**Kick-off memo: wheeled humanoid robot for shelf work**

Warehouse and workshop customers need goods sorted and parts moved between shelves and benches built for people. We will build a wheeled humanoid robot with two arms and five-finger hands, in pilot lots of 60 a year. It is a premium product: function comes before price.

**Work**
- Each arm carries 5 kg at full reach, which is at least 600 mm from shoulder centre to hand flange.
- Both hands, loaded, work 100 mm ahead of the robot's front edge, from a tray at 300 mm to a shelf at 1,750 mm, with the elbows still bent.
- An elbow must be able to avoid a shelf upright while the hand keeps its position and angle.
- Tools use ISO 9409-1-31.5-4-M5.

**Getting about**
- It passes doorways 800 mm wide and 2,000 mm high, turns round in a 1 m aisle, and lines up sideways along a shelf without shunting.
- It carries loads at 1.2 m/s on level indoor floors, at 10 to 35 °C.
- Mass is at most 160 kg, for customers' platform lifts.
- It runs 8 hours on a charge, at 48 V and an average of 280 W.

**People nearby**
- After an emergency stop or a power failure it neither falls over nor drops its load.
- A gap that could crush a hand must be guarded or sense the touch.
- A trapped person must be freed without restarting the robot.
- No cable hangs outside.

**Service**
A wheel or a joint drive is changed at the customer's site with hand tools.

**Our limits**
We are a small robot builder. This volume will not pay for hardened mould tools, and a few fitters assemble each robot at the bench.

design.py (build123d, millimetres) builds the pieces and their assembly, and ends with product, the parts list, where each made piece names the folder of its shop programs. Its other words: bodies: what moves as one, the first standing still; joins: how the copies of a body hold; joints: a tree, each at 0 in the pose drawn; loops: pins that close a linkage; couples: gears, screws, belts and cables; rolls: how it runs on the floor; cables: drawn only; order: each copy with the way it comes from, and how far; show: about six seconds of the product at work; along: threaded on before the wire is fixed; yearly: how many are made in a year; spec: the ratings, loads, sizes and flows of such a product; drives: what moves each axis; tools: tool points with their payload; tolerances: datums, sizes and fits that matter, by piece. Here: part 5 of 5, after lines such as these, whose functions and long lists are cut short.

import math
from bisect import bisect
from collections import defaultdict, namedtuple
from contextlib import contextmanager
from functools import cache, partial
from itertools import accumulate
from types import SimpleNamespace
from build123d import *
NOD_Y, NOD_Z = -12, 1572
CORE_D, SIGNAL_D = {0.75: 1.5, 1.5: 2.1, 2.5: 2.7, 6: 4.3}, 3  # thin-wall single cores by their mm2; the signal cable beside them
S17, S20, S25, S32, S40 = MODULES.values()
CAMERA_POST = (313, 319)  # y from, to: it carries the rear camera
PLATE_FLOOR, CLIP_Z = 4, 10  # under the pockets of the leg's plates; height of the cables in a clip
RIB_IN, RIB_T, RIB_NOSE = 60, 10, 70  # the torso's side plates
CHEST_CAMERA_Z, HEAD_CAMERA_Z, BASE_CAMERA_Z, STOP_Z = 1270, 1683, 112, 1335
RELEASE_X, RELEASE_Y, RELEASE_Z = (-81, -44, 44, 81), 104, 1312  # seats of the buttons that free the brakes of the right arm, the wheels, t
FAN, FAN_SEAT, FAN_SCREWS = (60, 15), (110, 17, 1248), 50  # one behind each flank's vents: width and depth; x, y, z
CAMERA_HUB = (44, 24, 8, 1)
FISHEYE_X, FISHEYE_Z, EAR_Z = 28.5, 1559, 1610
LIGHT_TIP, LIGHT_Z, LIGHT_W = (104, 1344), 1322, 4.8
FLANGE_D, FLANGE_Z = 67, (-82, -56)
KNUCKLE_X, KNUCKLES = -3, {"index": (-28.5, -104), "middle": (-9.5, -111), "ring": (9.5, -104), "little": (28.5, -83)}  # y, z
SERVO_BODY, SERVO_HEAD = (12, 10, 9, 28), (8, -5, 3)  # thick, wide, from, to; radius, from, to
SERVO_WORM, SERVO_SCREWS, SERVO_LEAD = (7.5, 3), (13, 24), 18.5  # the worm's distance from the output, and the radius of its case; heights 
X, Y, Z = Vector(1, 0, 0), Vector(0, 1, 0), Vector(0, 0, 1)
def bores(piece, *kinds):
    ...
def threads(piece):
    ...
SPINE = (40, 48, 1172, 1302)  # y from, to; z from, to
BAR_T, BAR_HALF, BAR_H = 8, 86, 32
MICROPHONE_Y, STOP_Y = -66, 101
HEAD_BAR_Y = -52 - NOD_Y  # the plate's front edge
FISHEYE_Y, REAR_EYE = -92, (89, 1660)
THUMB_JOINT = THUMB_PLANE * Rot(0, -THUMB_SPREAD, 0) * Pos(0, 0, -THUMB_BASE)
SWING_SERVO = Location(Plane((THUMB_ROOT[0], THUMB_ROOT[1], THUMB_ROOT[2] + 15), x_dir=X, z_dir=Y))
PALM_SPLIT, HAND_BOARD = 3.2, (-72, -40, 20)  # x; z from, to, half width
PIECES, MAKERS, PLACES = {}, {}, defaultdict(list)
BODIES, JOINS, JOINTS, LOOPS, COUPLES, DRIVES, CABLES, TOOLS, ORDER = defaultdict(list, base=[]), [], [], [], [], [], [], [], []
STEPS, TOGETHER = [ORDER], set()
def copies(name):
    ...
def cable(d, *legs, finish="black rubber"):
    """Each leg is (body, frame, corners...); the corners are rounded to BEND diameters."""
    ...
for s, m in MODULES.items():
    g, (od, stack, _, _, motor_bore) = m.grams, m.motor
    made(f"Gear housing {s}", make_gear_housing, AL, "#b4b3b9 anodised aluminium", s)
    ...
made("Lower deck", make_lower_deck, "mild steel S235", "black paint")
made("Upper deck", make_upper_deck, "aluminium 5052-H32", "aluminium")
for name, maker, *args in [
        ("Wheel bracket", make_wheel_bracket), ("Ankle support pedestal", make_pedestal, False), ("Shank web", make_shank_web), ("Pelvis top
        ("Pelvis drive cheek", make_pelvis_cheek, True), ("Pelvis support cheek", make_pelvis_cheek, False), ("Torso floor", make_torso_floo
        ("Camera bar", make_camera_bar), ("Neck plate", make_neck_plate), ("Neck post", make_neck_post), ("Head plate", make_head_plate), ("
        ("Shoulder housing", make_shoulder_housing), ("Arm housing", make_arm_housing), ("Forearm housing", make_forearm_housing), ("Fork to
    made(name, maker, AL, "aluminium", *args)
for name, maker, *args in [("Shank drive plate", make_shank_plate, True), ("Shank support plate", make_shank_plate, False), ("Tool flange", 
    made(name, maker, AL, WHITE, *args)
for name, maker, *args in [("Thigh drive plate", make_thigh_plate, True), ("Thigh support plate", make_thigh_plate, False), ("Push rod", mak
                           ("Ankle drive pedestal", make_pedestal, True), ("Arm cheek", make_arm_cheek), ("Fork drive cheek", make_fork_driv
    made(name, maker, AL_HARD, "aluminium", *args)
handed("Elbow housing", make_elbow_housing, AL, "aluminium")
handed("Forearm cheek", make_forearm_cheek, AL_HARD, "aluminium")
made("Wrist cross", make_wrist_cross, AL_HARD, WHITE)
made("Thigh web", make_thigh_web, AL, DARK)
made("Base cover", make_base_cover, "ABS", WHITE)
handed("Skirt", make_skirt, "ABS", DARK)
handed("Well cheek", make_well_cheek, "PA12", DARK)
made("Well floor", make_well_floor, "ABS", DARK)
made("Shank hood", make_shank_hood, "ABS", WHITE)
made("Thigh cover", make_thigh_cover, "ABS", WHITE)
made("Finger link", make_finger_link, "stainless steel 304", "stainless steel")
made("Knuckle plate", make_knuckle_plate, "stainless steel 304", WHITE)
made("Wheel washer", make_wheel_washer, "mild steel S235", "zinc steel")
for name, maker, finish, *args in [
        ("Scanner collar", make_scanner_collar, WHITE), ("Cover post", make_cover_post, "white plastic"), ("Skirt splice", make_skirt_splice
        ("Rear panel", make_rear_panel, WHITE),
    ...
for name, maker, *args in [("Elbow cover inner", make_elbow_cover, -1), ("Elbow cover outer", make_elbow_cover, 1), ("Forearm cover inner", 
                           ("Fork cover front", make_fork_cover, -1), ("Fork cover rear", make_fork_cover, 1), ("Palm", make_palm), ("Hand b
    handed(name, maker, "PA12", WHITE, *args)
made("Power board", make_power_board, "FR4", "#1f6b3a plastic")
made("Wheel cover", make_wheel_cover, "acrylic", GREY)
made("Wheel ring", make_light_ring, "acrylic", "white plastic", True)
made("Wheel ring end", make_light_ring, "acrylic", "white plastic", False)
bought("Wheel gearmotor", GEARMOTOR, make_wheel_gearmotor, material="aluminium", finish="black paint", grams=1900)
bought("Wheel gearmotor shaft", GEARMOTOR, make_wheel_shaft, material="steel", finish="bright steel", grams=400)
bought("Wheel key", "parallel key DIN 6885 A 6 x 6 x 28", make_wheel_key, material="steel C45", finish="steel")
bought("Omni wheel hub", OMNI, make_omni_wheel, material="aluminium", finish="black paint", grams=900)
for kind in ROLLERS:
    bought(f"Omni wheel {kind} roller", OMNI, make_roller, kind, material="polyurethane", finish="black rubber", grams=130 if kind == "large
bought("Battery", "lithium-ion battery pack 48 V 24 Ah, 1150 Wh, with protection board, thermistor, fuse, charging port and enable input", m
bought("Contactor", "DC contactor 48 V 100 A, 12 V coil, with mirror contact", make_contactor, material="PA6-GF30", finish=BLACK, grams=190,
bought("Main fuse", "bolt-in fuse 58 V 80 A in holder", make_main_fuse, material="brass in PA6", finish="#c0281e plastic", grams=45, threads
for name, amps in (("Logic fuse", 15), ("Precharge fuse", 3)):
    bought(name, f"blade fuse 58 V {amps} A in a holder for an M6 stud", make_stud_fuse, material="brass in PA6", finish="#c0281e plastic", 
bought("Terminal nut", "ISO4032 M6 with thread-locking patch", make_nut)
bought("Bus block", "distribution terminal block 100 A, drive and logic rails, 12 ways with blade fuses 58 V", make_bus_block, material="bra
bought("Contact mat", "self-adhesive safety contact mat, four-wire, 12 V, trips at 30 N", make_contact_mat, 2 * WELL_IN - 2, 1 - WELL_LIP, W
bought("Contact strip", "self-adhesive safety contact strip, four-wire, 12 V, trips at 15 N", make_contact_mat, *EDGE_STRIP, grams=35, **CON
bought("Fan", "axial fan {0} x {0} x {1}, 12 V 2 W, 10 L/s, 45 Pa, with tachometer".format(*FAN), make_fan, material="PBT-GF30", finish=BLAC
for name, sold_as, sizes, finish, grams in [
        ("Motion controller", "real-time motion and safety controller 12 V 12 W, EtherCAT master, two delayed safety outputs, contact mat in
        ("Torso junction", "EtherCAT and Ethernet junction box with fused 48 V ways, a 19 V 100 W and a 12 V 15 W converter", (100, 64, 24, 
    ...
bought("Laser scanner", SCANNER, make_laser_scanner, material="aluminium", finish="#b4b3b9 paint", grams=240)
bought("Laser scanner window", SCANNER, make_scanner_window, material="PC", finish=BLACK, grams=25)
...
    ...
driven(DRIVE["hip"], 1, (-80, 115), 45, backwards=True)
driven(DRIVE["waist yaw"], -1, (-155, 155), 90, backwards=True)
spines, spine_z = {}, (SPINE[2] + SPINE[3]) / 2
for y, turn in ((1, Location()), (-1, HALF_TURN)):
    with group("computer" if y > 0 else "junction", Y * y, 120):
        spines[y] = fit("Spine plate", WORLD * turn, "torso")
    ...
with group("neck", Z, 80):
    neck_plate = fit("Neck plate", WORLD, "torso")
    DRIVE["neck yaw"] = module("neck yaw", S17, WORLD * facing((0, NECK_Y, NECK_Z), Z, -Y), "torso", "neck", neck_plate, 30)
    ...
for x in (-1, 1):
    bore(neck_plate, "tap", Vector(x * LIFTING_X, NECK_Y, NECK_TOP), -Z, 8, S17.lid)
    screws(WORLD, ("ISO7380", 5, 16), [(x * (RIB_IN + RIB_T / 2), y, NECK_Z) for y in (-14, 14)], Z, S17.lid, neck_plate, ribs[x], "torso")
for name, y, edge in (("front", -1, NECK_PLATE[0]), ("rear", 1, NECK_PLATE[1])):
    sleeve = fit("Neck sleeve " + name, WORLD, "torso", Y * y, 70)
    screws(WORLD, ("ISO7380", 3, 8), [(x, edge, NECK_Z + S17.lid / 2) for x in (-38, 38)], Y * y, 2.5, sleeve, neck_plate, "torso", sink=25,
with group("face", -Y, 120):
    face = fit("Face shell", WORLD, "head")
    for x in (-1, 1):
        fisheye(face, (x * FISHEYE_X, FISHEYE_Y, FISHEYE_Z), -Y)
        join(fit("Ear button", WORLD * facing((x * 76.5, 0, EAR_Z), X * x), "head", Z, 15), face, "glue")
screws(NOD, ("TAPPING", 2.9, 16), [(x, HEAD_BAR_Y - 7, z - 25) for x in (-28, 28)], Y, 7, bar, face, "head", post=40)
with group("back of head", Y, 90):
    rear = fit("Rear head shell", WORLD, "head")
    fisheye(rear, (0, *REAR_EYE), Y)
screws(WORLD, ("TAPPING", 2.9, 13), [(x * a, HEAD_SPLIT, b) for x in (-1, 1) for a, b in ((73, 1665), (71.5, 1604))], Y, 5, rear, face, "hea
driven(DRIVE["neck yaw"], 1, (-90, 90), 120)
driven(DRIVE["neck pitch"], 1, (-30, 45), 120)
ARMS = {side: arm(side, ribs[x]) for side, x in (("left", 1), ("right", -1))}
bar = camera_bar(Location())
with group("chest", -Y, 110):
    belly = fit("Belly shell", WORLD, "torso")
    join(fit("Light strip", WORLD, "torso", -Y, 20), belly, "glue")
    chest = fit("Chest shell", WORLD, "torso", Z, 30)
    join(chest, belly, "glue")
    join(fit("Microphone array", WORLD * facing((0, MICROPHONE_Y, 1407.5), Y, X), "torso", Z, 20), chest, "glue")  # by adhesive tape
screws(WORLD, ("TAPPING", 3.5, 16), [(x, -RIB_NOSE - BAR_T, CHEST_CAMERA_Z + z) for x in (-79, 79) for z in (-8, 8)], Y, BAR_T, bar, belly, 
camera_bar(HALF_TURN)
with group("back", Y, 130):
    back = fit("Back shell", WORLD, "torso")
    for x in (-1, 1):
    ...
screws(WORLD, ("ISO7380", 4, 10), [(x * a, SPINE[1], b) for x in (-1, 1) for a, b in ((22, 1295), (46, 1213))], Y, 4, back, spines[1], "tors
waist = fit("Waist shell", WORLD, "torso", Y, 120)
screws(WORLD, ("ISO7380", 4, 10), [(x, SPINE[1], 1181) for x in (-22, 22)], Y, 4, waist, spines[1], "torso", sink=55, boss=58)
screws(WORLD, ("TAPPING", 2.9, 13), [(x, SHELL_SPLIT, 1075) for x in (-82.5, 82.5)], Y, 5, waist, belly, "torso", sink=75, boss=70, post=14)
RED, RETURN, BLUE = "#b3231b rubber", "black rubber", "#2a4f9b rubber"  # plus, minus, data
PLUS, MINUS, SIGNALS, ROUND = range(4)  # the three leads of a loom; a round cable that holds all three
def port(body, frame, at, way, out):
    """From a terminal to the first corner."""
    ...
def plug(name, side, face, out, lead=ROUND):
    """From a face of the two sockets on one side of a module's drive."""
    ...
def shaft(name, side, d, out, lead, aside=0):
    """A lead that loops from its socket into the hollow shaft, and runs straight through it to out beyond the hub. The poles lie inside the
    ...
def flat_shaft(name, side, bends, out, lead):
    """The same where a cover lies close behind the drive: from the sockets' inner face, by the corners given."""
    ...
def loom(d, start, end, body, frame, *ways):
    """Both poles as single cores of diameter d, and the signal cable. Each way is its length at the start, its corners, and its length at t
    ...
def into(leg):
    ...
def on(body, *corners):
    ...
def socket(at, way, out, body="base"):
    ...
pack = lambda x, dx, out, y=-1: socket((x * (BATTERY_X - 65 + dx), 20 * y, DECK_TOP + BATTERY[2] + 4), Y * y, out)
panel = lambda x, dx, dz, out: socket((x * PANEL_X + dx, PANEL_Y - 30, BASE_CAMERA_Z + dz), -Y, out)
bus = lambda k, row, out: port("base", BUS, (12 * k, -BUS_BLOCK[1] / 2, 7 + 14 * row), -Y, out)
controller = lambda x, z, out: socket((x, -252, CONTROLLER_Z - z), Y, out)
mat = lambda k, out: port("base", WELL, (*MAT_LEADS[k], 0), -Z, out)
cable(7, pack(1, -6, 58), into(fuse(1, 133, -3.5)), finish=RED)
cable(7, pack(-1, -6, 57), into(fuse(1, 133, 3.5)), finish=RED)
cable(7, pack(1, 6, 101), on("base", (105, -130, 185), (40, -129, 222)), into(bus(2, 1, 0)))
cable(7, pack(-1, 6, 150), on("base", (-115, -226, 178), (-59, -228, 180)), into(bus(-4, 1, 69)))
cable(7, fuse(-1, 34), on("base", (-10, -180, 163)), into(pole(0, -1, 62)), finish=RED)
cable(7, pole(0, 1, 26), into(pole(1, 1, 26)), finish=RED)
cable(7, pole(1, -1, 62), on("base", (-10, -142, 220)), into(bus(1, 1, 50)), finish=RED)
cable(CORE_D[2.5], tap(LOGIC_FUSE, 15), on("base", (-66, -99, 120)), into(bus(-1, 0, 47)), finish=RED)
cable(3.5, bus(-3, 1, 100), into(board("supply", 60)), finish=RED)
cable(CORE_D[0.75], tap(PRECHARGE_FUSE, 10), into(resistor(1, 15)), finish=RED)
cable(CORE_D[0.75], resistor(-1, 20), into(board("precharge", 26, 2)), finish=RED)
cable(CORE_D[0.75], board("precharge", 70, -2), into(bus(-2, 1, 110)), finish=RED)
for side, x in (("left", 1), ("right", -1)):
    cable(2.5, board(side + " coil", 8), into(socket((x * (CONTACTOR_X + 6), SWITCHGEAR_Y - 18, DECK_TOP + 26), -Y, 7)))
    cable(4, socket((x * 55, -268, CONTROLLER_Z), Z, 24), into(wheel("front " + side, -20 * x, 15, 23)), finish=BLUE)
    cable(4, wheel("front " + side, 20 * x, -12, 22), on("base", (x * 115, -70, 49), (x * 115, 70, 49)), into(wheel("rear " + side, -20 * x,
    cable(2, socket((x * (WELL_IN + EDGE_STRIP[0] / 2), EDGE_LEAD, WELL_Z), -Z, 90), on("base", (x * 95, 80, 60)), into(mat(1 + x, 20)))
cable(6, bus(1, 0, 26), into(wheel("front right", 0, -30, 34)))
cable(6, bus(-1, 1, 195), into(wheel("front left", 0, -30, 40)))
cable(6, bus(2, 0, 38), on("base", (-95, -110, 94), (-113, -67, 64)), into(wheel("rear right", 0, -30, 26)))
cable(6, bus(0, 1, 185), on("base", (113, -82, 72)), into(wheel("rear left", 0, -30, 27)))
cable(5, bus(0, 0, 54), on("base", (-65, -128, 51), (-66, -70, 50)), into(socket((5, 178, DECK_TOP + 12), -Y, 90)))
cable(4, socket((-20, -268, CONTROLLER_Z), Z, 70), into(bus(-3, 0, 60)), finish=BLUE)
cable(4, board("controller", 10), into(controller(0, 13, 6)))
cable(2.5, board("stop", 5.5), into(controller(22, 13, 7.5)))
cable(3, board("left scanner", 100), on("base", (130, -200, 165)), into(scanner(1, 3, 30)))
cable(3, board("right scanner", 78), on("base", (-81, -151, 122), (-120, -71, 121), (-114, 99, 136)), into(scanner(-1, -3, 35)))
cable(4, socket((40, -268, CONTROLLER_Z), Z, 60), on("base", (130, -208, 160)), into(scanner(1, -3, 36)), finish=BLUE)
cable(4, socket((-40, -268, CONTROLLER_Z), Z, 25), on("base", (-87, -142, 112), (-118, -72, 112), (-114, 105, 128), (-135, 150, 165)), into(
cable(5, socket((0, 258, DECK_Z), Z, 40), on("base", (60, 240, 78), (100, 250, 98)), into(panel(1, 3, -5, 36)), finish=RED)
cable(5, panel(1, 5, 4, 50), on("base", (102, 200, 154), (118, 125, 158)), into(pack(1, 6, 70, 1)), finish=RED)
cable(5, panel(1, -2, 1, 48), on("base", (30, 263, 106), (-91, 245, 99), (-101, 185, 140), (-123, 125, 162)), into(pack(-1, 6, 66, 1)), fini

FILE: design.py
cable(2.5, panel(-1, -5, 0, 37), on("base", (-103, 204, 155), (-122, 110, 165)), into(pack(-1, -6, 64, 1)))
cable(2.5, panel(-1, 0, -5, 47), on("base", (-53, 232, 84), (86, 225, 88), (98, 190, 120), (100, 160, 158), (138, 109, 166)), into(pack(1, -6, 66, 1)))
cable(3, panel(-1, 0, 5, 41), on("base", (-98, 230, 70), (-70, 150, 52), (-79, 60, 49), (-80, -160, 52)), into(controller(-52, 30, 20)))
cable(2, mat(1, 20), on("base", (-62, 40, 58), (-60, -150, 66)), into(controller(-14, 13, 20)))
cable(3.5, socket((0, CAMERA_POST[1], BASE_CAMERA_Z), -Y, 33), on("base", (-68, 215, 80), (-71, 120, 57), (-76, -68, 58), (-74, -156, 72)), into(controller(-26, 18, 18)), finish=BLUE)
# the leg: its own cable goes from drive to drive as far as the hip; the upper body's cores and the data trunk pass by. All cross each joint inside its support stub
clip = lambda body, frame, x: (body, frame, (x, -16, CLIP_Z), (x, 16, CLIP_Z))
cable(8, bus(4, 1, 34.5), on("base", (-109, -104.5, 163), (-116, -2, 158.5)), into(plug("ankle", -1, "inner", 24)))
cable(8, plug("ankle", 1, "outer", 40.5), clip("shank", SHANK_CLIP, -9.5), into(plug("knee", -1, "outer", 40)))
cable(8, plug("knee", 1, "inner", 31.5), on("thigh", (-108.5, 2.5, 511)), clip("thigh", THIGH_CLIP, -9.5), on("thigh", (-109.5, -1, 910)), into(plug("hip", -1, "inner", 33)))
for d, finish, start, place, base, shank, thigh, pelvis, x, out in (
        (5, BLUE, controller(-35, 8, 20), -2.5, [(-80, -130, 135), (-111, -70, 149), (-115, 0.5, 150)], [(-56.5, -15.5, 153.5), (-65, -11, 517.5)], [(-107.5, -12, 517), (-109, -12, 907)],
         [(-64, -10, 906.5), (-66, -9, 981.5), (4.5, -6, 979)], 4, 46.5),
        (CORE_D[6], RED, bus(3, 1, 38.5), 2.5, [(-97, -115, 168), (-108, -69, 172), (-108.5, 4.5, 168.5)], [(-56.5, -9.5, 170.5), (-63.5, -6, 516)], [(-110, -7.5, 513.5), (-111, -7.5, 905.5)],
         [(-64.5, -4, 905.5), (-66, -4, 983), (-1, -1.5, 979.5)], -3, 46.5),
        (CORE_D[6], RETURN, bus(3, 0, 17), 7.5, [(-112, -117, 154), (-109.5, -70, 155), (-111.5, -5.5, 154)], [(-68.5, -12.5, 158), (-66.5, 1.5, 515)], [(-105.5, -4, 513.5), (-105, -5.5, 902)],
         [(-64.5, 1.5, 902), (-66, 0, 982.5), (-0.5, 3.5, 980)], -8, 49.5),
        (CORE_D[1.5], RED, bus(4, 0, 8), 11.5, [(-118.5, -98.5, 177), (-114, -60, 172.5), (-111.5, 1, 172)], [(-70, 2.5, 172), (-69.5, 4.5, 507)], [(-110.5, -3, 511), (-103.5, -2.5, 894.5)],
         [(-64.5, 5, 897), (-68.5, 3, 984), (-4, 7.5, 976.5)], 9, 50.5)):
    cable(d, start, on("base", *base), on("shank", shank[0]), clip("shank", SHANK_CLIP, place), on("shank", shank[1]), on("thigh", thigh[0]), clip("thigh", THIGH_CLIP, 8.5 - place), on("thigh", thigh[1]),
          on("pelvis", *pelvis), into(socket((x, -SPINE[1], 1165), Y, out, "torso")), finish=finish)
# the torso
JUNCTION_Y, JUNCTION_TOP, COMPUTER_TOP = -SPINE[1] - 12, SPINE[2] + 32, spine_z + 55
junction = lambda x, out, y=0: socket((x, JUNCTION_Y + y, JUNCTION_TOP), Z, out, "torso")
junction_side = lambda x, z, out: socket((x * 50, JUNCTION_Y, SPINE[2] + z), X * x, out, "torso")
junction_row = lambda x, pitch, out, lead: [junction(x + pitch * lead, out, 6)]
computer = lambda x, y, out: socket((x, y, COMPUTER_TOP), Z, out, "torso")
button = lambda x, k, out: socket((x, RELEASE_Y - 30, RELEASE_Z + 3 * k), -Y, out, "torso")
cable(6, plug("waist yaw", -1, "outer", SPINE[1] - S32.plug_to))
cable(5, socket((44, -SPINE[1], 1162), Y, 28, "torso"), into(socket((44, -20, spine_z - 55), -Z, 0, "torso")))
for side, x in (("left", 1), ("right", -1)):
    loom(CORE_D[2.5], partial(junction_row, x * 36, x * 4), partial(plug, side + " shoulder pitch", -1, "top"), "torso", WORLD, (122, 18), (119, 13), (116, 10))
    for k in (-1, 1):
        cable(2, button(x * RELEASE_X[2], k, 20), on("torso", (x * 33, 0, RELEASE_Z + 3 * k)), into(junction(x * 30, RELEASE_Z - JUNCTION_TOP + 3 * k, -3 * k)))
        cable(2, button(x * RELEASE_X[3], k, 7), on("torso", (x * RELEASE_X[3], 30, 1280 + 3 * k)), into(junction_side(x, 22 + 3 * k, RELEASE_X[3] - 50)))
    cable(2.5, junction_side(x, 10, 41), into(socket((x * (FAN_SEAT[0] - FAN[1] / 2), FAN_SEAT[1] - FAN[0] / 2, FAN_SEAT[2] - 15), -Y, 12, "torso")))
loom(CORE_D[0.75], partial(junction_row, 1, -3), partial(plug, "neck yaw", -1, "top"), "torso", WORLD, (112, 25), (112, 25), (112, 25))
for x in (-6, 6):  # one lead for each of the stop button's contacts, and one for each pole of the light strip
    cable(3.5, socket((x, STOP_Y - 46, STOP_Z), -Y, 7, "torso"), on("torso", (x / 2 - 19, 24, STOP_Z - 2)), into(junction(x / 2 - 19, 114)), finish=RED)
    cable(2, junction(6 + x / 3, 95), on("torso", (6 + x / 3, -76, 1315)), into(socket((6 + x / 3, -101.5, LIGHT_Z), Y, 12, "torso")))
cable(3.5, computer(-10, -15, 25), on("torso", (-10, -57, 1316)), into(socket((-10, -RIB_NOSE - BAR_T, CHEST_CAMERA_Z), Y, 30, "torso")), finish=BLUE)
cable(3.5, computer(-10, 20, 17), on("torso", (-10, 60, 1309)), into(socket((-10, RIB_NOSE + BAR_T, CHEST_CAMERA_Z), -Y, 18, "torso")), finish=BLUE)
cable(2.5, computer(16, -22, 40), on("torso", (16, -42, 1370)), into(socket((16, MICROPHONE_Y + 2, 1407.5), Y, 17, "torso")), finish=BLUE)
# neck and head
hub = lambda x, z, out: socket((x, HEAD_BAR_Y + NOD_Y + CAMERA_HUB[2], HEAD_CAMERA_Z - 32 + z), Y, out, "head")
loom(CORE_D[0.75], partial(shaft, "neck yaw", 1, CORE_D[0.75], aside=-0.9), partial(plug, "neck pitch", 1, "outer"), "neck", WORLD,
     (15.5, (-21.5, 8.5, 1490.5), (-21, 6.5, 1527.5), 9.5), (17.5, (-21, 10.5, 1489.5), (-22, 8, 1525.5), 8), (13, (-22, 14.5, 1487.5), (-20, 11.5, 1529.5), 10))
cable(2.5, computer(1.5, 15, 41), on("neck", (1.5, 15, 1462), (-19, 19.5, 1481), (-19, 16.5, 1529.5), (-50, 9.5, 1554.5), (-52.5, -11, 1570)), on("head", (47.5, -14.5, 1571.5), (46.5, -11.5, 1604.5), (39, -17.5, 1618)),
      into(hub(16, -7, 10)), finish=BLUE)
cable(2, *shaft("neck pitch", -1, 2, 13.5, SIGNALS), on("head", (47.5, -8.5, 1605.5), (37.5, -15, 1622.5)), into(hub(9, -7, 13)))
cable(2.5, hub(6, 5, 15.5), into(socket((6, HEAD_BAR_Y + NOD_Y - 7, HEAD_CAMERA_Z - 3), Y, 28.5, "head")), finish=BLUE)
cable(1.5, hub(-10, 5, 60), into(socket((0, REAR_EYE[0] - 19, REAR_EYE[1]), -Y, 21, "head")))
for x in (-1, 1):
    cable(1.5, hub(4 * x - 4, -7, 8), on("head", (x * 13, -51.5, 1610.5)), into(socket((x * FISHEYE_X, FISHEYE_Y + 19, FISHEYE_Z), Y, 11.5, "head")))
# the arms: from drive to drive through the hollow shafts
for side, a in ARMS.items():
    B, heavy, middle, light = a.bodies, CORE_D[2.5], CORE_D[1.5], CORE_D[0.75]
    through, to = (lambda name, *how, kind=kind: partial(kind, f"{side} {name}", *how) for kind in (shaft, plug))
    loom(heavy, through("shoulder pitch", 1, heavy), to("shoulder roll", -1, "outer"), B.shoulder, a.shoulder, (36, (-46.5, 17, -10), 19.5), (33.5, (-40, 21, -3.5), 28.5), (39, (-51.5, 16.5, 19), 16.5))
    bends = [(1, -0.5, -92.5)], [(0.5, 2, -92)], [(-1.5, -0.5, -97)]
    loom(middle, partial(flat_shaft, side + " shoulder roll", 1, bends), to("arm twist", -1, "top"), B.upper, a.upper,
         (12.5, (-3.5, -67.5, -61.5), 17.5), (10.5, (-3, -65, -59.5), 18), (12.5, (-0.5, -66, -60), 18.5))
    loom(middle, through("arm twist", 1, middle), to("elbow", 1, "outer"), B.elbow, a.elbow,
         (35, (24, -16, 48), (24, -46, 30), (30, -62, 3), 13.5), (36.5, (26, -13, 47.5), (26.5, -46, 29), (32, -62, 5), 12.5), (36, (30, -15.5, 47), (35, -45.5, 29.5), (28, -64.5, 8.5), 18))
    loom(light, through("elbow", -1, light), to("forearm twist", -1, "top"), B.fore, a.elbow, (10.5, (-55, 11, -37), 15.5), (9, (-53, 10, -38.5), 13), (16, (-56, 7.5, -39.5), 12))
    loom(light, through("forearm twist", 1, light), to("wrist pitch", 1, "outer"), B.fork, a.wrist,
         (3, (11, 18, 123.5), (6, 28.5, 119.5), (39.5, 26.5, 109), 6), (1.5, (7.5, 8.5, 121.5), (6.5, 29.5, 115), (24.5, 26, 112.5), 8.5), (7.5, (6.5, 15, 123.5), (5, 38, 113), (23, 32, 116), 13.5))
    for lead, (first, *fork, cross, last) in enumerate(((10, (49, 10, 52), (38.5, 39, 36.5), (43.5, 37.5, -1), 15.5), (11, (48, 6.5, 48), (43, 38.5, 32.5), (44.5, 37, -1.5), 15.5),
                                                       (13.5, (51, 5, 48.5), (41, 43, 38), (49, 37, -4), 0))):
        cable((light, light, SIGNAL_D)[lead], plug(side + " wrist pitch", -1, "top", first, lead), (B.fork, a.wrist, *fork), (B.cross, a.wrist, cross), into(plug(side + " wrist roll", -1, "outer", last, lead)), finish=(RED, RETURN, BLUE)[lead])
    board_top = lambda out, lead: port(B.hand, a.collar, (-1.5, (2.5, -2.5, 0, 5)[lead], HAND_BOARD[1]), Z, out)
    loom(light, lambda out, lead: [plug(side + " wrist roll", 1, "inner", out, lead)], board_top, B.hand, a.link,
         (3.5, (1.5, 46, -3), (3, 47, -61), (0, 4, -59), 10), (4, (-0.5, 46, -1.5), (1.5, 45, -59.5), (-3, -2, -58.5), 0.5), (0, (3, 36, 6.5), (-3, 45.5, 0), (-1, 47.5, -60), (-3, 1.5, -62), 8))
    cable(2, board_top(0, ROUND), (B.hand, a.collar, (3, -2, -35)), (B.hand, a.link, (2, 4, -52), (-7.5, -16, -62)), into(port(B.hand, a.link, (0, -7.5, FLANGE_Z[0] + 3), Z, 7.5)))
    lead = lambda y, z, out: port(B.hand, a.collar, (1, y, z), X, out)
    for y, z in KNUCKLES.values():
        cable(1.2, lead(y / 2, -60, 8), into(port(B.hand, a.collar, (KNUCKLE_X + SERVO_BODY[0] / 2, y, z + SERVO_LEAD), X, 7)))
    cable(1.2, lead(-14, -44, 8), into(port(B.hand, a.collar * SWING_SERVO, (SERVO_BODY[0] / 2, 0, SERVO_LEAD), X, 20)))
    cable(1.2, port(B.hand, a.collar, (-3, -HAND_BOARD[2], -62), -Y, 4), (B.hand, a.collar, (-22, -24, -59)), into(port(f"{side} thumb swing", a.collar * THUMB_JOINT, (-3, -SERVO_BODY[1] / 2, SERVO_LEAD), -Y, 8)))


def depth(body):
    """How many joints lie between a body and the base."""
    return next((1 + depth(joint["on"]) for joint in JOINTS if joint["moves"] == body), 0)


for name, piece in PIECES.items():
    if bores(name, "tap"):
        piece["threads"] = piece.get("threads", []) + threads(name)

if __name__ == "__main__":
    assembly = Compound(children=[
        *copies("Gear housing 17"),  # Gear housing 17
        *copies("Motor housing 17"),  # Motor housing 17
        *copies("Output hub 17"),  # Output hub 17
        *copies("Rotor shaft 17"),  # Rotor shaft 17
        *copies("Cable tube 17"),  # Cable tube 17
        *copies("Module cap 17"),  # Module cap 17

        *copies("Reducer circular spline 17"),  # Reducer circular spline 17
        *copies("Reducer flexspline 17"),  # Reducer flexspline 17
        *copies("Reducer wave generator 17"),  # Reducer wave generator 17
        *copies("Motor stator 17"),  # Motor stator 17
        *copies("Motor rotor 17"),  # Motor rotor 17
        *copies("Brake 17"),  # Brake 17
        *copies("Brake disc 17"),  # Brake disc 17
        *copies("Output bearing outer ring 17"),  # Output bearing outer ring 17
        *copies("Rotor bearing outer ring 17"),  # Rotor bearing outer ring 17
        *copies("Output bearing inner ring 17"),  # Output bearing inner ring 17
        *copies("Rotor bearing inner ring 17"),  # Rotor bearing inner ring 17
        *copies("Output seal 17"),  # Output seal 17
        *copies("Tube seal 17"),  # Tube seal 17
        *copies("Cable bush 17"),  # Cable bush 17
        *copies("Motor encoder ring 17"),  # Motor encoder ring 17
        *copies("Output encoder ring 17"),  # Output encoder ring 17
        *copies("Servo drive 17"),  # Servo drive 17
        *copies("Gear housing 20"),  # Gear housing 20
        *copies("Motor housing 20"),  # Motor housing 20
        *copies("Output hub 20"),  # Output hub 20
        *copies("Rotor shaft 20"),  # Rotor shaft 20
        *copies("Cable tube 20"),  # Cable tube 20
        *copies("Module cap 20"),  # Module cap 20
        *copies("Reducer circular spline 20"),  # Reducer circular spline 20
        *copies("Reducer flexspline 20"),  # Reducer flexspline 20
        *copies("Reducer wave generator 20"),  # Reducer wave generator 20
        *copies("Motor stator 20"),  # Motor stator 20
        *copies("Motor rotor 20"),  # Motor rotor 20
        *copies("Brake 20"),  # Brake 20
        *copies("Brake disc 20"),  # Brake disc 20
        *copies("Output bearing outer ring 20"),  # Output bearing outer ring 20
        *copies("Rotor bearing outer ring 20"),  # Rotor bearing outer ring 20
        *copies("Output bearing inner ring 20"),  # Output bearing inner ring 20
        *copies("Rotor bearing inner ring 20"),  # Rotor bearing inner ring 20
        *copies("Output seal 20"),  # Output seal 20
        *copies("Tube seal 20"),  # Tube seal 20
        *copies("Cable bush 20"),  # Cable bush 20
        *copies("Motor encoder ring 20"),  # Motor encoder ring 20
        *copies("Output encoder ring 20"),  # Output encoder ring 20
        *copies("Servo drive 20"),  # Servo drive 20
        *copies("Gear housing 25"),  # Gear housing 25
        *copies("Motor housing 25"),  # Motor housing 25
        *copies("Output hub 25"),  # Output hub 25
        *copies("Rotor shaft 25"),  # Rotor shaft 25
        *copies("Cable tube 25"),  # Cable tube 25
        *copies("Module cap 25"),  # Module cap 25
        *copies("Reducer circular spline 25"),  # Reducer circular spline 25
        *copies("Reducer flexspline 25"),  # Reducer flexspline 25
        *copies("Reducer wave generator 25"),  # Reducer wave generator 25
        *copies("Motor stator 25"),  # Motor stator 25
        *copies("Motor rotor 25"),  # Motor rotor 25
        *copies("Brake 25"),  # Brake 25
        *copies("Brake disc 25"),  # Brake disc 25
        *copies("Output bearing outer ring 25"),  # Output bearing outer ring 25
        *copies("Rotor bearing outer ring 25"),  # Rotor bearing outer ring 25
        *copies("Output bearing inner ring 25"),  # Output bearing inner ring 25
        *copies("Rotor bearing inner ring 25"),  # Rotor bearing inner ring 25
        *copies("Output seal 25"),  # Output seal 25
        *copies("Tube seal 25"),  # Tube seal 25
        *copies("Cable bush 25"),  # Cable bush 25
        *copies("Motor encoder ring 25"),  # Motor encoder ring 25
        *copies("Output encoder ring 25"),  # Output encoder ring 25
        *copies("Servo drive 25"),  # Servo drive 25
        *copies("Gear housing 32"),  # Gear housing 32
        *copies("Motor housing 32"),  # Motor housing 32
        *copies("Output hub 32"),  # Output hub 32
        *copies("Rotor shaft 32"),  # Rotor shaft 32
        *copies("Cable tube 32"),  # Cable tube 32
        *copies("Module cap 32"),  # Module cap 32
        *copies("Reducer circular spline 32"),  # Reducer circular spline 32
        *copies("Reducer flexspline 32"),  # Reducer flexspline 32
        *copies("Reducer wave generator 32"),  # Reducer wave generator 32
        *copies("Motor stator 32"),  # Motor stator 32
        *copies("Motor rotor 32"),  # Motor rotor 32
        *copies("Brake 32"),  # Brake 32
        *copies("Brake disc 32"),  # Brake disc 32
        *copies("Output bearing outer ring 32"),  # Output bearing outer ring 32
        *copies("Rotor bearing outer ring 32"),  # Rotor bearing outer ring 32
        *copies("Output bearing inner ring 32"),  # Output bearing inner ring 32
        *copies("Rotor bearing inner ring 32"),  # Rotor bearing inner ring 32
        *copies("Output seal 32"),  # Output seal 32
        *copies("Tube seal 32"),  # Tube seal 32
        *copies("Cable bush 32"),  # Cable bush 32
        *copies("Motor encoder ring 32"),  # Motor encoder ring 32
        *copies("Output encoder ring 32"),  # Output encoder ring 32
        *copies("Servo drive 32"),  # Servo drive 32
        *copies("Gear housing 40"),  # Gear housing 40
        *copies("Motor housing 40"),  # Motor housing 40
        *copies("Output hub 40"),  # Output hub 40
        *copies("Rotor shaft 40"),  # Rotor shaft 40
        *copies("Cable tube 40"),  # Cable tube 40
        *copies("Module cap 40"),  # Module cap 40
        *copies("Reducer circular spline 40"),  # Reducer circular spline 40
        *copies("Reducer flexspline 40"),  # Reducer flexspline 40
        *copies("Reducer wave generator 40"),  # Reducer wave generator 40
        *copies("Motor stator 40"),  # Motor stator 40
        *copies("Motor rotor 40"),  # Motor rotor 40
        *copies("Brake 40"),  # Brake 40
        *copies("Brake disc 40"),  # Brake disc 40
        *copies("Output bearing outer ring 40"),  # Output bearing outer ring 40
        *copies("Rotor bearing outer ring 40"),  # Rotor bearing outer ring 40
        *copies("Output bearing inner ring 40"),  # Output bearing inner ring 40
        *copies("Rotor bearing inner ring 40"),  # Rotor bearing inner ring 40
        *copies("Output seal 40"),  # Output seal 40
        *copies("Tube seal 40"),  # Tube seal 40
        *copies("Cable bush 40"),  # Cable bush 40
        *copies("Motor encoder ring 40"),  # Motor encoder ring 40
        *copies("Output encoder ring 40"),  # Output encoder ring 40
        *copies("Servo drive 40"),  # Servo drive 40
        *copies("Lower deck"),  # Lower deck
        *copies("Upper deck"),  # Upper deck
        *copies("Wheel bracket"),  # Wheel bracket
        *copies("Ankle support pedestal"),  # Ankle support pedestal
        *copies("Shank web"),  # Shank web
        *copies("Pelvis top"),  # Pelvis top
        *copies("Pelvis drive cheek"),  # Pelvis drive cheek
        *copies("Pelvis support cheek"),  # Pelvis support cheek
        *copies("Torso floor"),  # Torso floor
        *copies("Torso side"),  # Torso side
        *copies("Spine plate"),  # Spine plate
        *copies("Camera bar"),  # Camera bar
        *copies("Neck plate"),  # Neck plate
        *copies("Neck post"),  # Neck post
        *copies("Head plate"),  # Head plate
        *copies("Head bar"),  # Head bar
        *copies("Shoulder cup"),  # Shoulder cup
        *copies("Shoulder housing"),  # Shoulder housing
        *copies("Arm housing"),  # Arm housing
        *copies("Forearm housing"),  # Forearm housing
        *copies("Fork top"),  # Fork top
        *copies("Shank drive plate"),  # Shank drive plate
        *copies("Shank support plate"),  # Shank support plate
        *copies("Tool flange"),  # Tool flange
        *copies("Hand adapter"),  # Hand adapter
        *copies("Thigh drive plate"),  # Thigh drive plate
        *copies("Thigh support plate"),  # Thigh support plate
        *copies("Push rod"),  # Push rod
        *copies("Wrist crank"),  # Wrist crank
        *copies("Ankle drive pedestal"),  # Ankle drive pedestal
        *copies("Arm cheek"),  # Arm cheek
        *copies("Fork drive cheek"),  # Fork drive cheek
        *copies("Fork support cheek"),  # Fork support cheek
        *copies("Wrist link"),  # Wrist link
        *copies("Elbow housing left"),  # Elbow housing left
        *copies("Elbow housing right"),  # Elbow housing right
        *copies("Forearm cheek left"),  # Forearm cheek left
        *copies("Forearm cheek right"),  # Forearm cheek right
        *copies("Wrist cross"),  # Wrist cross
        *copies("Thigh web"),  # Thigh web
        *copies("Base cover"),  # Base cover
        *copies("Skirt left"),  # Skirt left
        *copies("Skirt right"),  # Skirt right
        *copies("Well cheek left"),  # Well cheek left
        *copies("Well cheek right"),  # Well cheek right
        *copies("Well floor"),  # Well floor
        *copies("Shank hood"),  # Shank hood
        *copies("Thigh cover"),  # Thigh cover
        *copies("Finger link"),  # Finger link
        *copies("Knuckle plate"),  # Knuckle plate
        *copies("Wheel washer"),  # Wheel washer
        *copies("Scanner collar"),  # Scanner collar
        *copies("Cover post"),  # Cover post
        *copies("Skirt splice"),  # Skirt splice
        *copies("Skirt bracket"),  # Skirt bracket
        *copies("Rear panel"),  # Rear panel
        *copies("Belly shell"),  # Belly shell
        *copies("Arm lid"),  # Arm lid
        *copies("Shank panel"),  # Shank panel
        *copies("Pelvis cover"),  # Pelvis cover
        *copies("Arm cover front"),  # Arm cover front
        *copies("Arm cover rear"),  # Arm cover rear
        *copies("Web fairing"),  # Web fairing
        *copies("Hip drum"),  # Hip drum
        *copies("Chest shell"),  # Chest shell
        *copies("Back shell"),  # Back shell
        *copies("Yoke shell"),  # Yoke shell
        *copies("Waist shell"),  # Waist shell
        *copies("Neck sleeve front"),  # Neck sleeve front
        *copies("Neck sleeve rear"),  # Neck sleeve rear
        *copies("Face shell"),  # Face shell
        *copies("Rear head shell"),  # Rear head shell
        *copies("Ear button"),  # Ear button
        *copies("Shoulder cover front"),  # Shoulder cover front
        *copies("Shoulder cover rear"),  # Shoulder cover rear
        *copies("Cross cap"),  # Cross cap
        *copies("Link cover front"),  # Link cover front
        *copies("Link cover rear"),  # Link cover rear
        *copies("Finger phalanx"),  # Finger phalanx
        *copies("Fingertip"),  # Fingertip
        *copies("Thumb base"),  # Thumb base
        *copies("Thumb tip"),  # Thumb tip
        *copies("Elbow cover inner left"),  # Elbow cover inner left
        *copies("Elbow cover inner right"),  # Elbow cover inner right
        *copies("Elbow cover outer left"),  # Elbow cover outer left
        *copies("Elbow cover outer right"),  # Elbow cover outer right
        *copies("Forearm cover inner left"),  # Forearm cover inner left
        *copies("Forearm cover inner right"),  # Forearm cover inner right
        *copies("Forearm cover outer left"),  # Forearm cover outer left
        *copies("Forearm cover outer right"),  # Forearm cover outer right
        *copies("Fork cover front left"),  # Fork cover front left
        *copies("Fork cover front right"),  # Fork cover front right
        *copies("Fork cover rear left"),  # Fork cover rear left
        *copies("Fork cover rear right"),  # Fork cover rear right
        *copies("Palm left"),  # Palm left
        *copies("Palm right"),  # Palm right
        *copies("Hand back left"),  # Hand back left
        *copies("Hand back right"),  # Hand back right
        *copies("Power board"),  # Power board
        *copies("Wheel cover"),  # Wheel cover
        *copies("Wheel ring"),  # Wheel ring
        *copies("Wheel ring end"),  # Wheel ring end
        *copies("Wheel gearmotor"),  # Wheel gearmotor
        *copies("Wheel gearmotor shaft"),  # Wheel gearmotor shaft
        *copies("Wheel key"),  # Wheel key
        *copies("Omni wheel hub"),  # Omni wheel hub
        *copies("Omni wheel large roller"),  # Omni wheel large roller
        *copies("Omni wheel small roller"),  # Omni wheel small roller
        *copies("Battery"),  # Battery
        *copies("Contactor"),  # Contactor
        *copies("Main fuse"),  # Main fuse
        *copies("Logic fuse"),  # Logic fuse
        *copies("Precharge fuse"),  # Precharge fuse
        *copies("Terminal nut"),  # Terminal nut
        *copies("Bus block"),  # Bus block
        *copies("Contact mat"),  # Contact mat
        *copies("Contact strip"),  # Contact strip
        *copies("Fan"),  # Fan
        *copies("Motion controller"),  # Motion controller
        *copies("Torso junction"),  # Torso junction
        *copies("Camera hub"),  # Camera hub
        *copies("Braking resistor"),  # Braking resistor
        *copies("Precharge resistor"),  # Precharge resistor
        *copies("Docking contacts"),  # Docking contacts
        *copies("Microphone array"),  # Microphone array
        *copies("Hand controller"),  # Hand controller
        *copies("Laser scanner"),  # Laser scanner
        *copies("Laser scanner window"),  # Laser scanner window
        *copies("Depth camera"),  # Depth camera
        *copies("Fisheye camera"),  # Fisheye camera
        *copies("Computer"),  # Computer
        *copies("Light strip"),  # Light strip
        *copies("Stop button"),  # Stop button
        *copies("Power button"),  # Power button
        *copies("Brake release button"),  # Brake release button
        *copies("Charging socket"),  # Charging socket
        *copies("Panel nut"),  # Panel nut
        *copies("Cable clip"),  # Cable clip
        *copies("Grip pad"),  # Grip pad
        *copies("Force sensor"),  # Force sensor
        *copies("Finger servo"),  # Finger servo
        *copies("Finger servo output"),  # Finger servo output
        *copies("Bearing 6705 outer ring"),  # Bearing 6705 outer ring
        *copies("Bearing 6706 outer ring"),  # Bearing 6706 outer ring
        *copies("Bearing 6709 outer ring"),  # Bearing 6709 outer ring
        *copies("Bearing 6710 outer ring"),  # Bearing 6710 outer ring
        *copies("Bearing 6800 outer ring"),  # Bearing 6800 outer ring
        *copies("Bearing 6801 outer ring"),  # Bearing 6801 outer ring
        *copies("Bearing 6805 outer ring"),  # Bearing 6805 outer ring
        *copies("Bearing 6806 outer ring"),  # Bearing 6806 outer ring
        *copies("Support bearing outer ring"),  # Support bearing outer ring
        *copies("Bearing 6705 inner ring"),  # Bearing 6705 inner ring
        *copies("Bearing 6706 inner ring"),  # Bearing 6706 inner ring
        *copies("Bearing 6709 inner ring"),  # Bearing 6709 inner ring
        *copies("Bearing 6710 inner ring"),  # Bearing 6710 inner ring
        *copies("Bearing 6800 inner ring"),  # Bearing 6800 inner ring
        *copies("Bearing 6801 inner ring"),  # Bearing 6801 inner ring
        *copies("Bearing 6805 inner ring"),  # Bearing 6805 inner ring
        *copies("Bearing 6806 inner ring"),  # Bearing 6806 inner ring
        *copies("Support bearing inner ring"),  # Support bearing inner ring
        *copies("Trunnion bush"),  # Trunnion bush
        *copies("Rod bush"),  # Rod bush
        *copies("Trunnion pin"),  # Trunnion pin
        *copies("Flange pin"),  # Flange pin
        *copies("Finger pin"),  # Finger pin
        *copies("Link pin"),  # Link pin
        *copies("Thumb pin"),  # Thumb pin
        *copies("Knuckle shaft"),  # Knuckle shaft
        *copies("Shoulder screw"),  # Shoulder screw
        *copies("Spacer"),  # Spacer
        *copies("Cap screw M6x16"),  # Cap screw M6x16
        *copies("Cap screw M8x20"),  # Cap screw M8x20
        *copies("Countersunk screw M6x20"),  # Countersunk screw M6x20
        *copies("Cap screw M4x8"),  # Cap screw M4x8
        *copies("Button screw M4x16"),  # Button screw M4x16
        *copies("Cap screw M3x8"),  # Cap screw M3x8
        *copies("Cap screw M3x16"),  # Cap screw M3x16
        *copies("Button screw M4x8"),  # Button screw M4x8
        *copies("Button screw M10x25"),  # Button screw M10x25
        *copies("Dowel 8x20"),  # Dowel 8x20
        *copies("Cap screw M10x20"),  # Cap screw M10x20
        *copies("Button screw M3x5"),  # Button screw M3x5
        *copies("Cap screw M6x50"),  # Cap screw M6x50
        *copies("Cap screw M2.5x8"),  # Cap screw M2.5x8
        *copies("Dowel 6x16"),  # Dowel 6x16
        *copies("Cap screw M5x16"),  # Cap screw M5x16
        *copies("Dowel 4x16"),  # Dowel 4x16
        *copies("Tapping screw 3.5x16"),  # Tapping screw 3.5x16
        *copies("Button screw M3x6"),  # Button screw M3x6
        *copies("Cap screw M10x25"),  # Cap screw M10x25
        *copies("Cap screw M6x12"),  # Cap screw M6x12
        *copies("Tapping screw 3.5x19"),  # Tapping screw 3.5x19
        *copies("Tapping screw 3.5x13"),  # Tapping screw 3.5x13
        *copies("Cap screw M4x10"),  # Cap screw M4x10
        *copies("Cap screw M3x10"),  # Cap screw M3x10
        *copies("Button screw M6x16"),  # Button screw M6x16
        *copies("Button screw M4x10"),  # Button screw M4x10
        *copies("Cap screw M5x45"),  # Cap screw M5x45
        *copies("Dowel 5x16"),  # Dowel 5x16
        *copies("Cap screw M6x20"),  # Cap screw M6x20
        *copies("Button screw M3x8"),  # Button screw M3x8
        *copies("Tapping screw 2.9x9.5"),  # Tapping screw 2.9x9.5
        *copies("Cap screw M5x12"),  # Cap screw M5x12
        *copies("Dowel 3x8"),  # Dowel 3x8
        *copies("Cap screw M3x25"),  # Cap screw M3x25
        *copies("Cap screw M4x12"),  # Cap screw M4x12
        *copies("Button screw M2.5x10"),  # Button screw M2.5x10
        *copies("Button screw M5x16"),  # Button screw M5x16
        *copies("Tapping screw 2.9x16"),  # Tapping screw 2.9x16
        *copies("Tapping screw 2.9x13"),  # Tapping screw 2.9x13
        *copies("Dowel 4x8"),  # Dowel 4x8
        *copies("Cap screw M4x35"),  # Cap screw M4x35
        *copies("Dowel 5x12"),  # Dowel 5x12
        *copies("Dowel 4x10"),  # Dowel 4x10
        *copies("Cap screw M3x30"),  # Cap screw M3x30
        *copies("Button screw M3x16"),  # Button screw M3x16
        *copies("Cap screw M4x16"),  # Cap screw M4x16
        *copies("Tapping screw 2.9x19"),  # Tapping screw 2.9x19
        *copies("Button screw M4x12"),  # Button screw M4x12
        *copies("Button screw M2.5x6"),  # Button screw M2.5x6
        *copies("Button screw M3x12"),  # Button screw M3x12
        *copies("Cap screw M2x5"),  # Cap screw M2x5
        *copies("Tapping screw 2.2x9.5"),  # Tapping screw 2.2x9.5
        *copies("Tapping screw 3.5x22"),  # Tapping screw 3.5x22
    ])


def pose(**angles):
    return {name: angles.get(name.replace("left ", "").replace("right ", "").replace(" ", "_"), 0) for name in (drive["joint"] for drive in DRIVES) if "wheel" not in name}


GRASP, OPEN = dict(index=52, middle=55, ring=55, little=55, thumb_swing=55, thumb=10), dict(thumb_swing=20, thumb=-15)
CROUCH = dict(ankle=45, knee=90, hip=-25, neck_pitch=25, shoulder_pitch=55, elbow=45, wrist_pitch=15)
TURNED = dict(ankle=12, knee=24, hip=-12, waist_yaw=60, neck_pitch=10)
product = {
    "name": "Wheeled dual-arm humanoid robot",
    "yearly": 60,
    "pieces": {name: piece for name, piece in PIECES.items() if PLACES[name]},
    "bodies": dict(BODIES),
    "joins": JOINS,
    "joints": sorted(JOINTS, key=lambda joint: depth(joint["moves"])),
    "loops": LOOPS,
    "couples": COUPLES,
    "drives": DRIVES,
    "tools": TOOLS,
    "rolls": {"along": [0, -1, 0], "wheels": ROLLING},  # omni wheels: it also goes sideways and turns on the spot

    # Packs: two of 48 V in parallel, so that one can trip and the other carry on. One pole of the power button switches their enable inputs, and the controller's hold relay lies across it; the other
    #   pole tells the controller, which makes a category 1 stop before it lets go. The socket and the docking contacts feed the charging ports, which stay dead until a charger answers on them.
    # 48 V drives, held by the controller to 40 A, and to 70 A for 2 s: 80 A fuse, two contactors in series, 16 mm2 to the bus block. From there, each on its own fuse: the four wheel gearmotors
    #   (own drives; 15 A, 1.5 mm2); the brake chopper (15 A, 1.5 mm2); the leg cable (30 A, 4 mm2), from drive to drive through ankle, knee and hip, which draw 24 A together at rated torque
    #   and speed; the upper body's trunk (40 A, two single cores of 6 mm2) to the torso junction.
    # From the junction, each on its own fuse: the waist (15 A, 1.5 mm2); the neck (5 A, 0.75 mm2); each arm (20 A, 2.5 mm2 as far as the shoulder's roll; it draws 19 A at rated torque and speed).
    #   A fuse on that drive feeds arm twist and elbow (15 A, 1.5 mm2), and one on the elbow's drive the forearm, wrist and hand (7.5 A, 0.75 mm2; 6 A). No core is thinner than its fuse allows.
    # Precharge, across the second contactor: 3 A fuse on its input stud, 10 ohm, the power board's relay, 3 A way of the bus block; 0.75 mm2. Only the bridges, the chopper and the hands' idle converters
    #   hang on that rail, 6.5 W in all, so it comes to 46.6 V in 0.5 s. The contactor closes when the drives report 45 V; if they don't in 1 s, the relay opens again.
    # Each module's servo drive runs its motor and brake by the module's own lead, and reads both encoders.
    # 48 V logic, for all drives' electronics and brake coils, past the contactors and the main fuse: 15 A fuse on that fuse's pack stud, 2.5 mm2 to the bus block. From there, each on its own fuse: the power
    #   board (5 A); the wheel gearmotors, by the third core of their cables (2 A); the leg cable (2 A); the junction (7.5 A, 1.5 mm2), and from it waist, neck and arms (3 A each, 0.35 mm2).
    # 12 V 2 x 3 A, on the power board: motion controller and right scanner; left scanner and contactor coils. 12 V 4 A in each hand: six servos.
    # 5 V 3 A, in the head's hub, from the logic rail at the neck's pitch drive: its four cameras, 1.2 A. 5 V by USB, from a port each: the other cameras, the microphones.
    # Data: EtherCAT from the motion controller to the wheels, and past the bus block in the leg cable and the trunk to all joints; Ethernet from its switch to each scanner and to the computer.
    #   The signal cable of an arm or the neck holds, in a sleeve, the logic core (1.25 across), two safe-torque-off lines and four EtherCAT cores (0.7): 3.5 of its 7 mm2.
    # Stop, category 1: the button's two contacts run down the data trunk to the controller. It slows all axes and wheels at a rate that keeps the robot upright, and after 1 s at the latest
    #   its two safety outputs drop: each cuts one contactor's coil and one safe-torque-off line to all drives, and the brakes close. Both mirror contacts are read before each start.
    #   With those lines each joint's drive drops its two relays, whose contacts short the motor's windings past the bridge.
    # Well: the mat on its floor and the strips on its rims lie in series on a safety input. A touch stops the ankle and lifts it again; from 50 degrees on it folds at 3 degrees a second.
    # Freeing: while a release button is held, its drives open their brakes from the logic rail, and the shorted motors let an arm with its load sink at about 6 degrees a second, the leg at 1.5.
    #   There is one for each arm (the left one's frees waist and neck too), one for the wheels, and one for the leg, which is then lifted by the eye bolts. With flat packs a charger feeds that rail;
    #   each wheel's brake also has a hand lever, under the base cover.
    # Balance: each joint's range is what it can do alone. The controller keeps the centre of mass, with its loads, within 150 of the middle (the wheels' square reaches 220), and limits the base's
    #   acceleration by what is left. It ties the speed to it too, so that the robot stays up if the brakes close at once: 1.5 m/s only within 40 of the middle and no higher than 520,
    #   0.5 m/s within 90, and 0.25 m/s beyond.
    # Through the hollow shafts the leads are drawn one by one with their crimped contacts, which are then latched into the plugs.
    "cables": CABLES,
    "tolerances": {"together": sorted(TOGETHER)},
    "order": ORDER,
    "show": [
        {"move": {"roll": 300, **pose(neck_yaw=25, shoulder_roll=12, elbow=70, **OPEN)}, "seconds": 1.3},
        {"move": pose(**CROUCH, **OPEN, shoulder_roll=12, forearm_twist=10, wrist_roll=12), "seconds": 1.8},
        {"move": pose(**CROUCH, **GRASP, shoulder_roll=4, arm_twist=8, wrist_roll=-8), "seconds": 0.7},
        {"move": pose(**TURNED, **GRASP, shoulder_pitch=30, shoulder_roll=4, arm_twist=8, elbow=95, wrist_pitch=-20, wrist_roll=-8), "seconds": 1.8},
        {"move": pose(**TURNED, **OPEN, neck_yaw=15, shoulder_pitch=60, shoulder_roll=12, arm_twist=-10, elbow=40, forearm_twist=60), "seconds": 1.2}],
    "spec": {"size": [704, 704, 1750], "grams": 140000, "volts": 48, "watts": 280, "run_hours": 8},
}
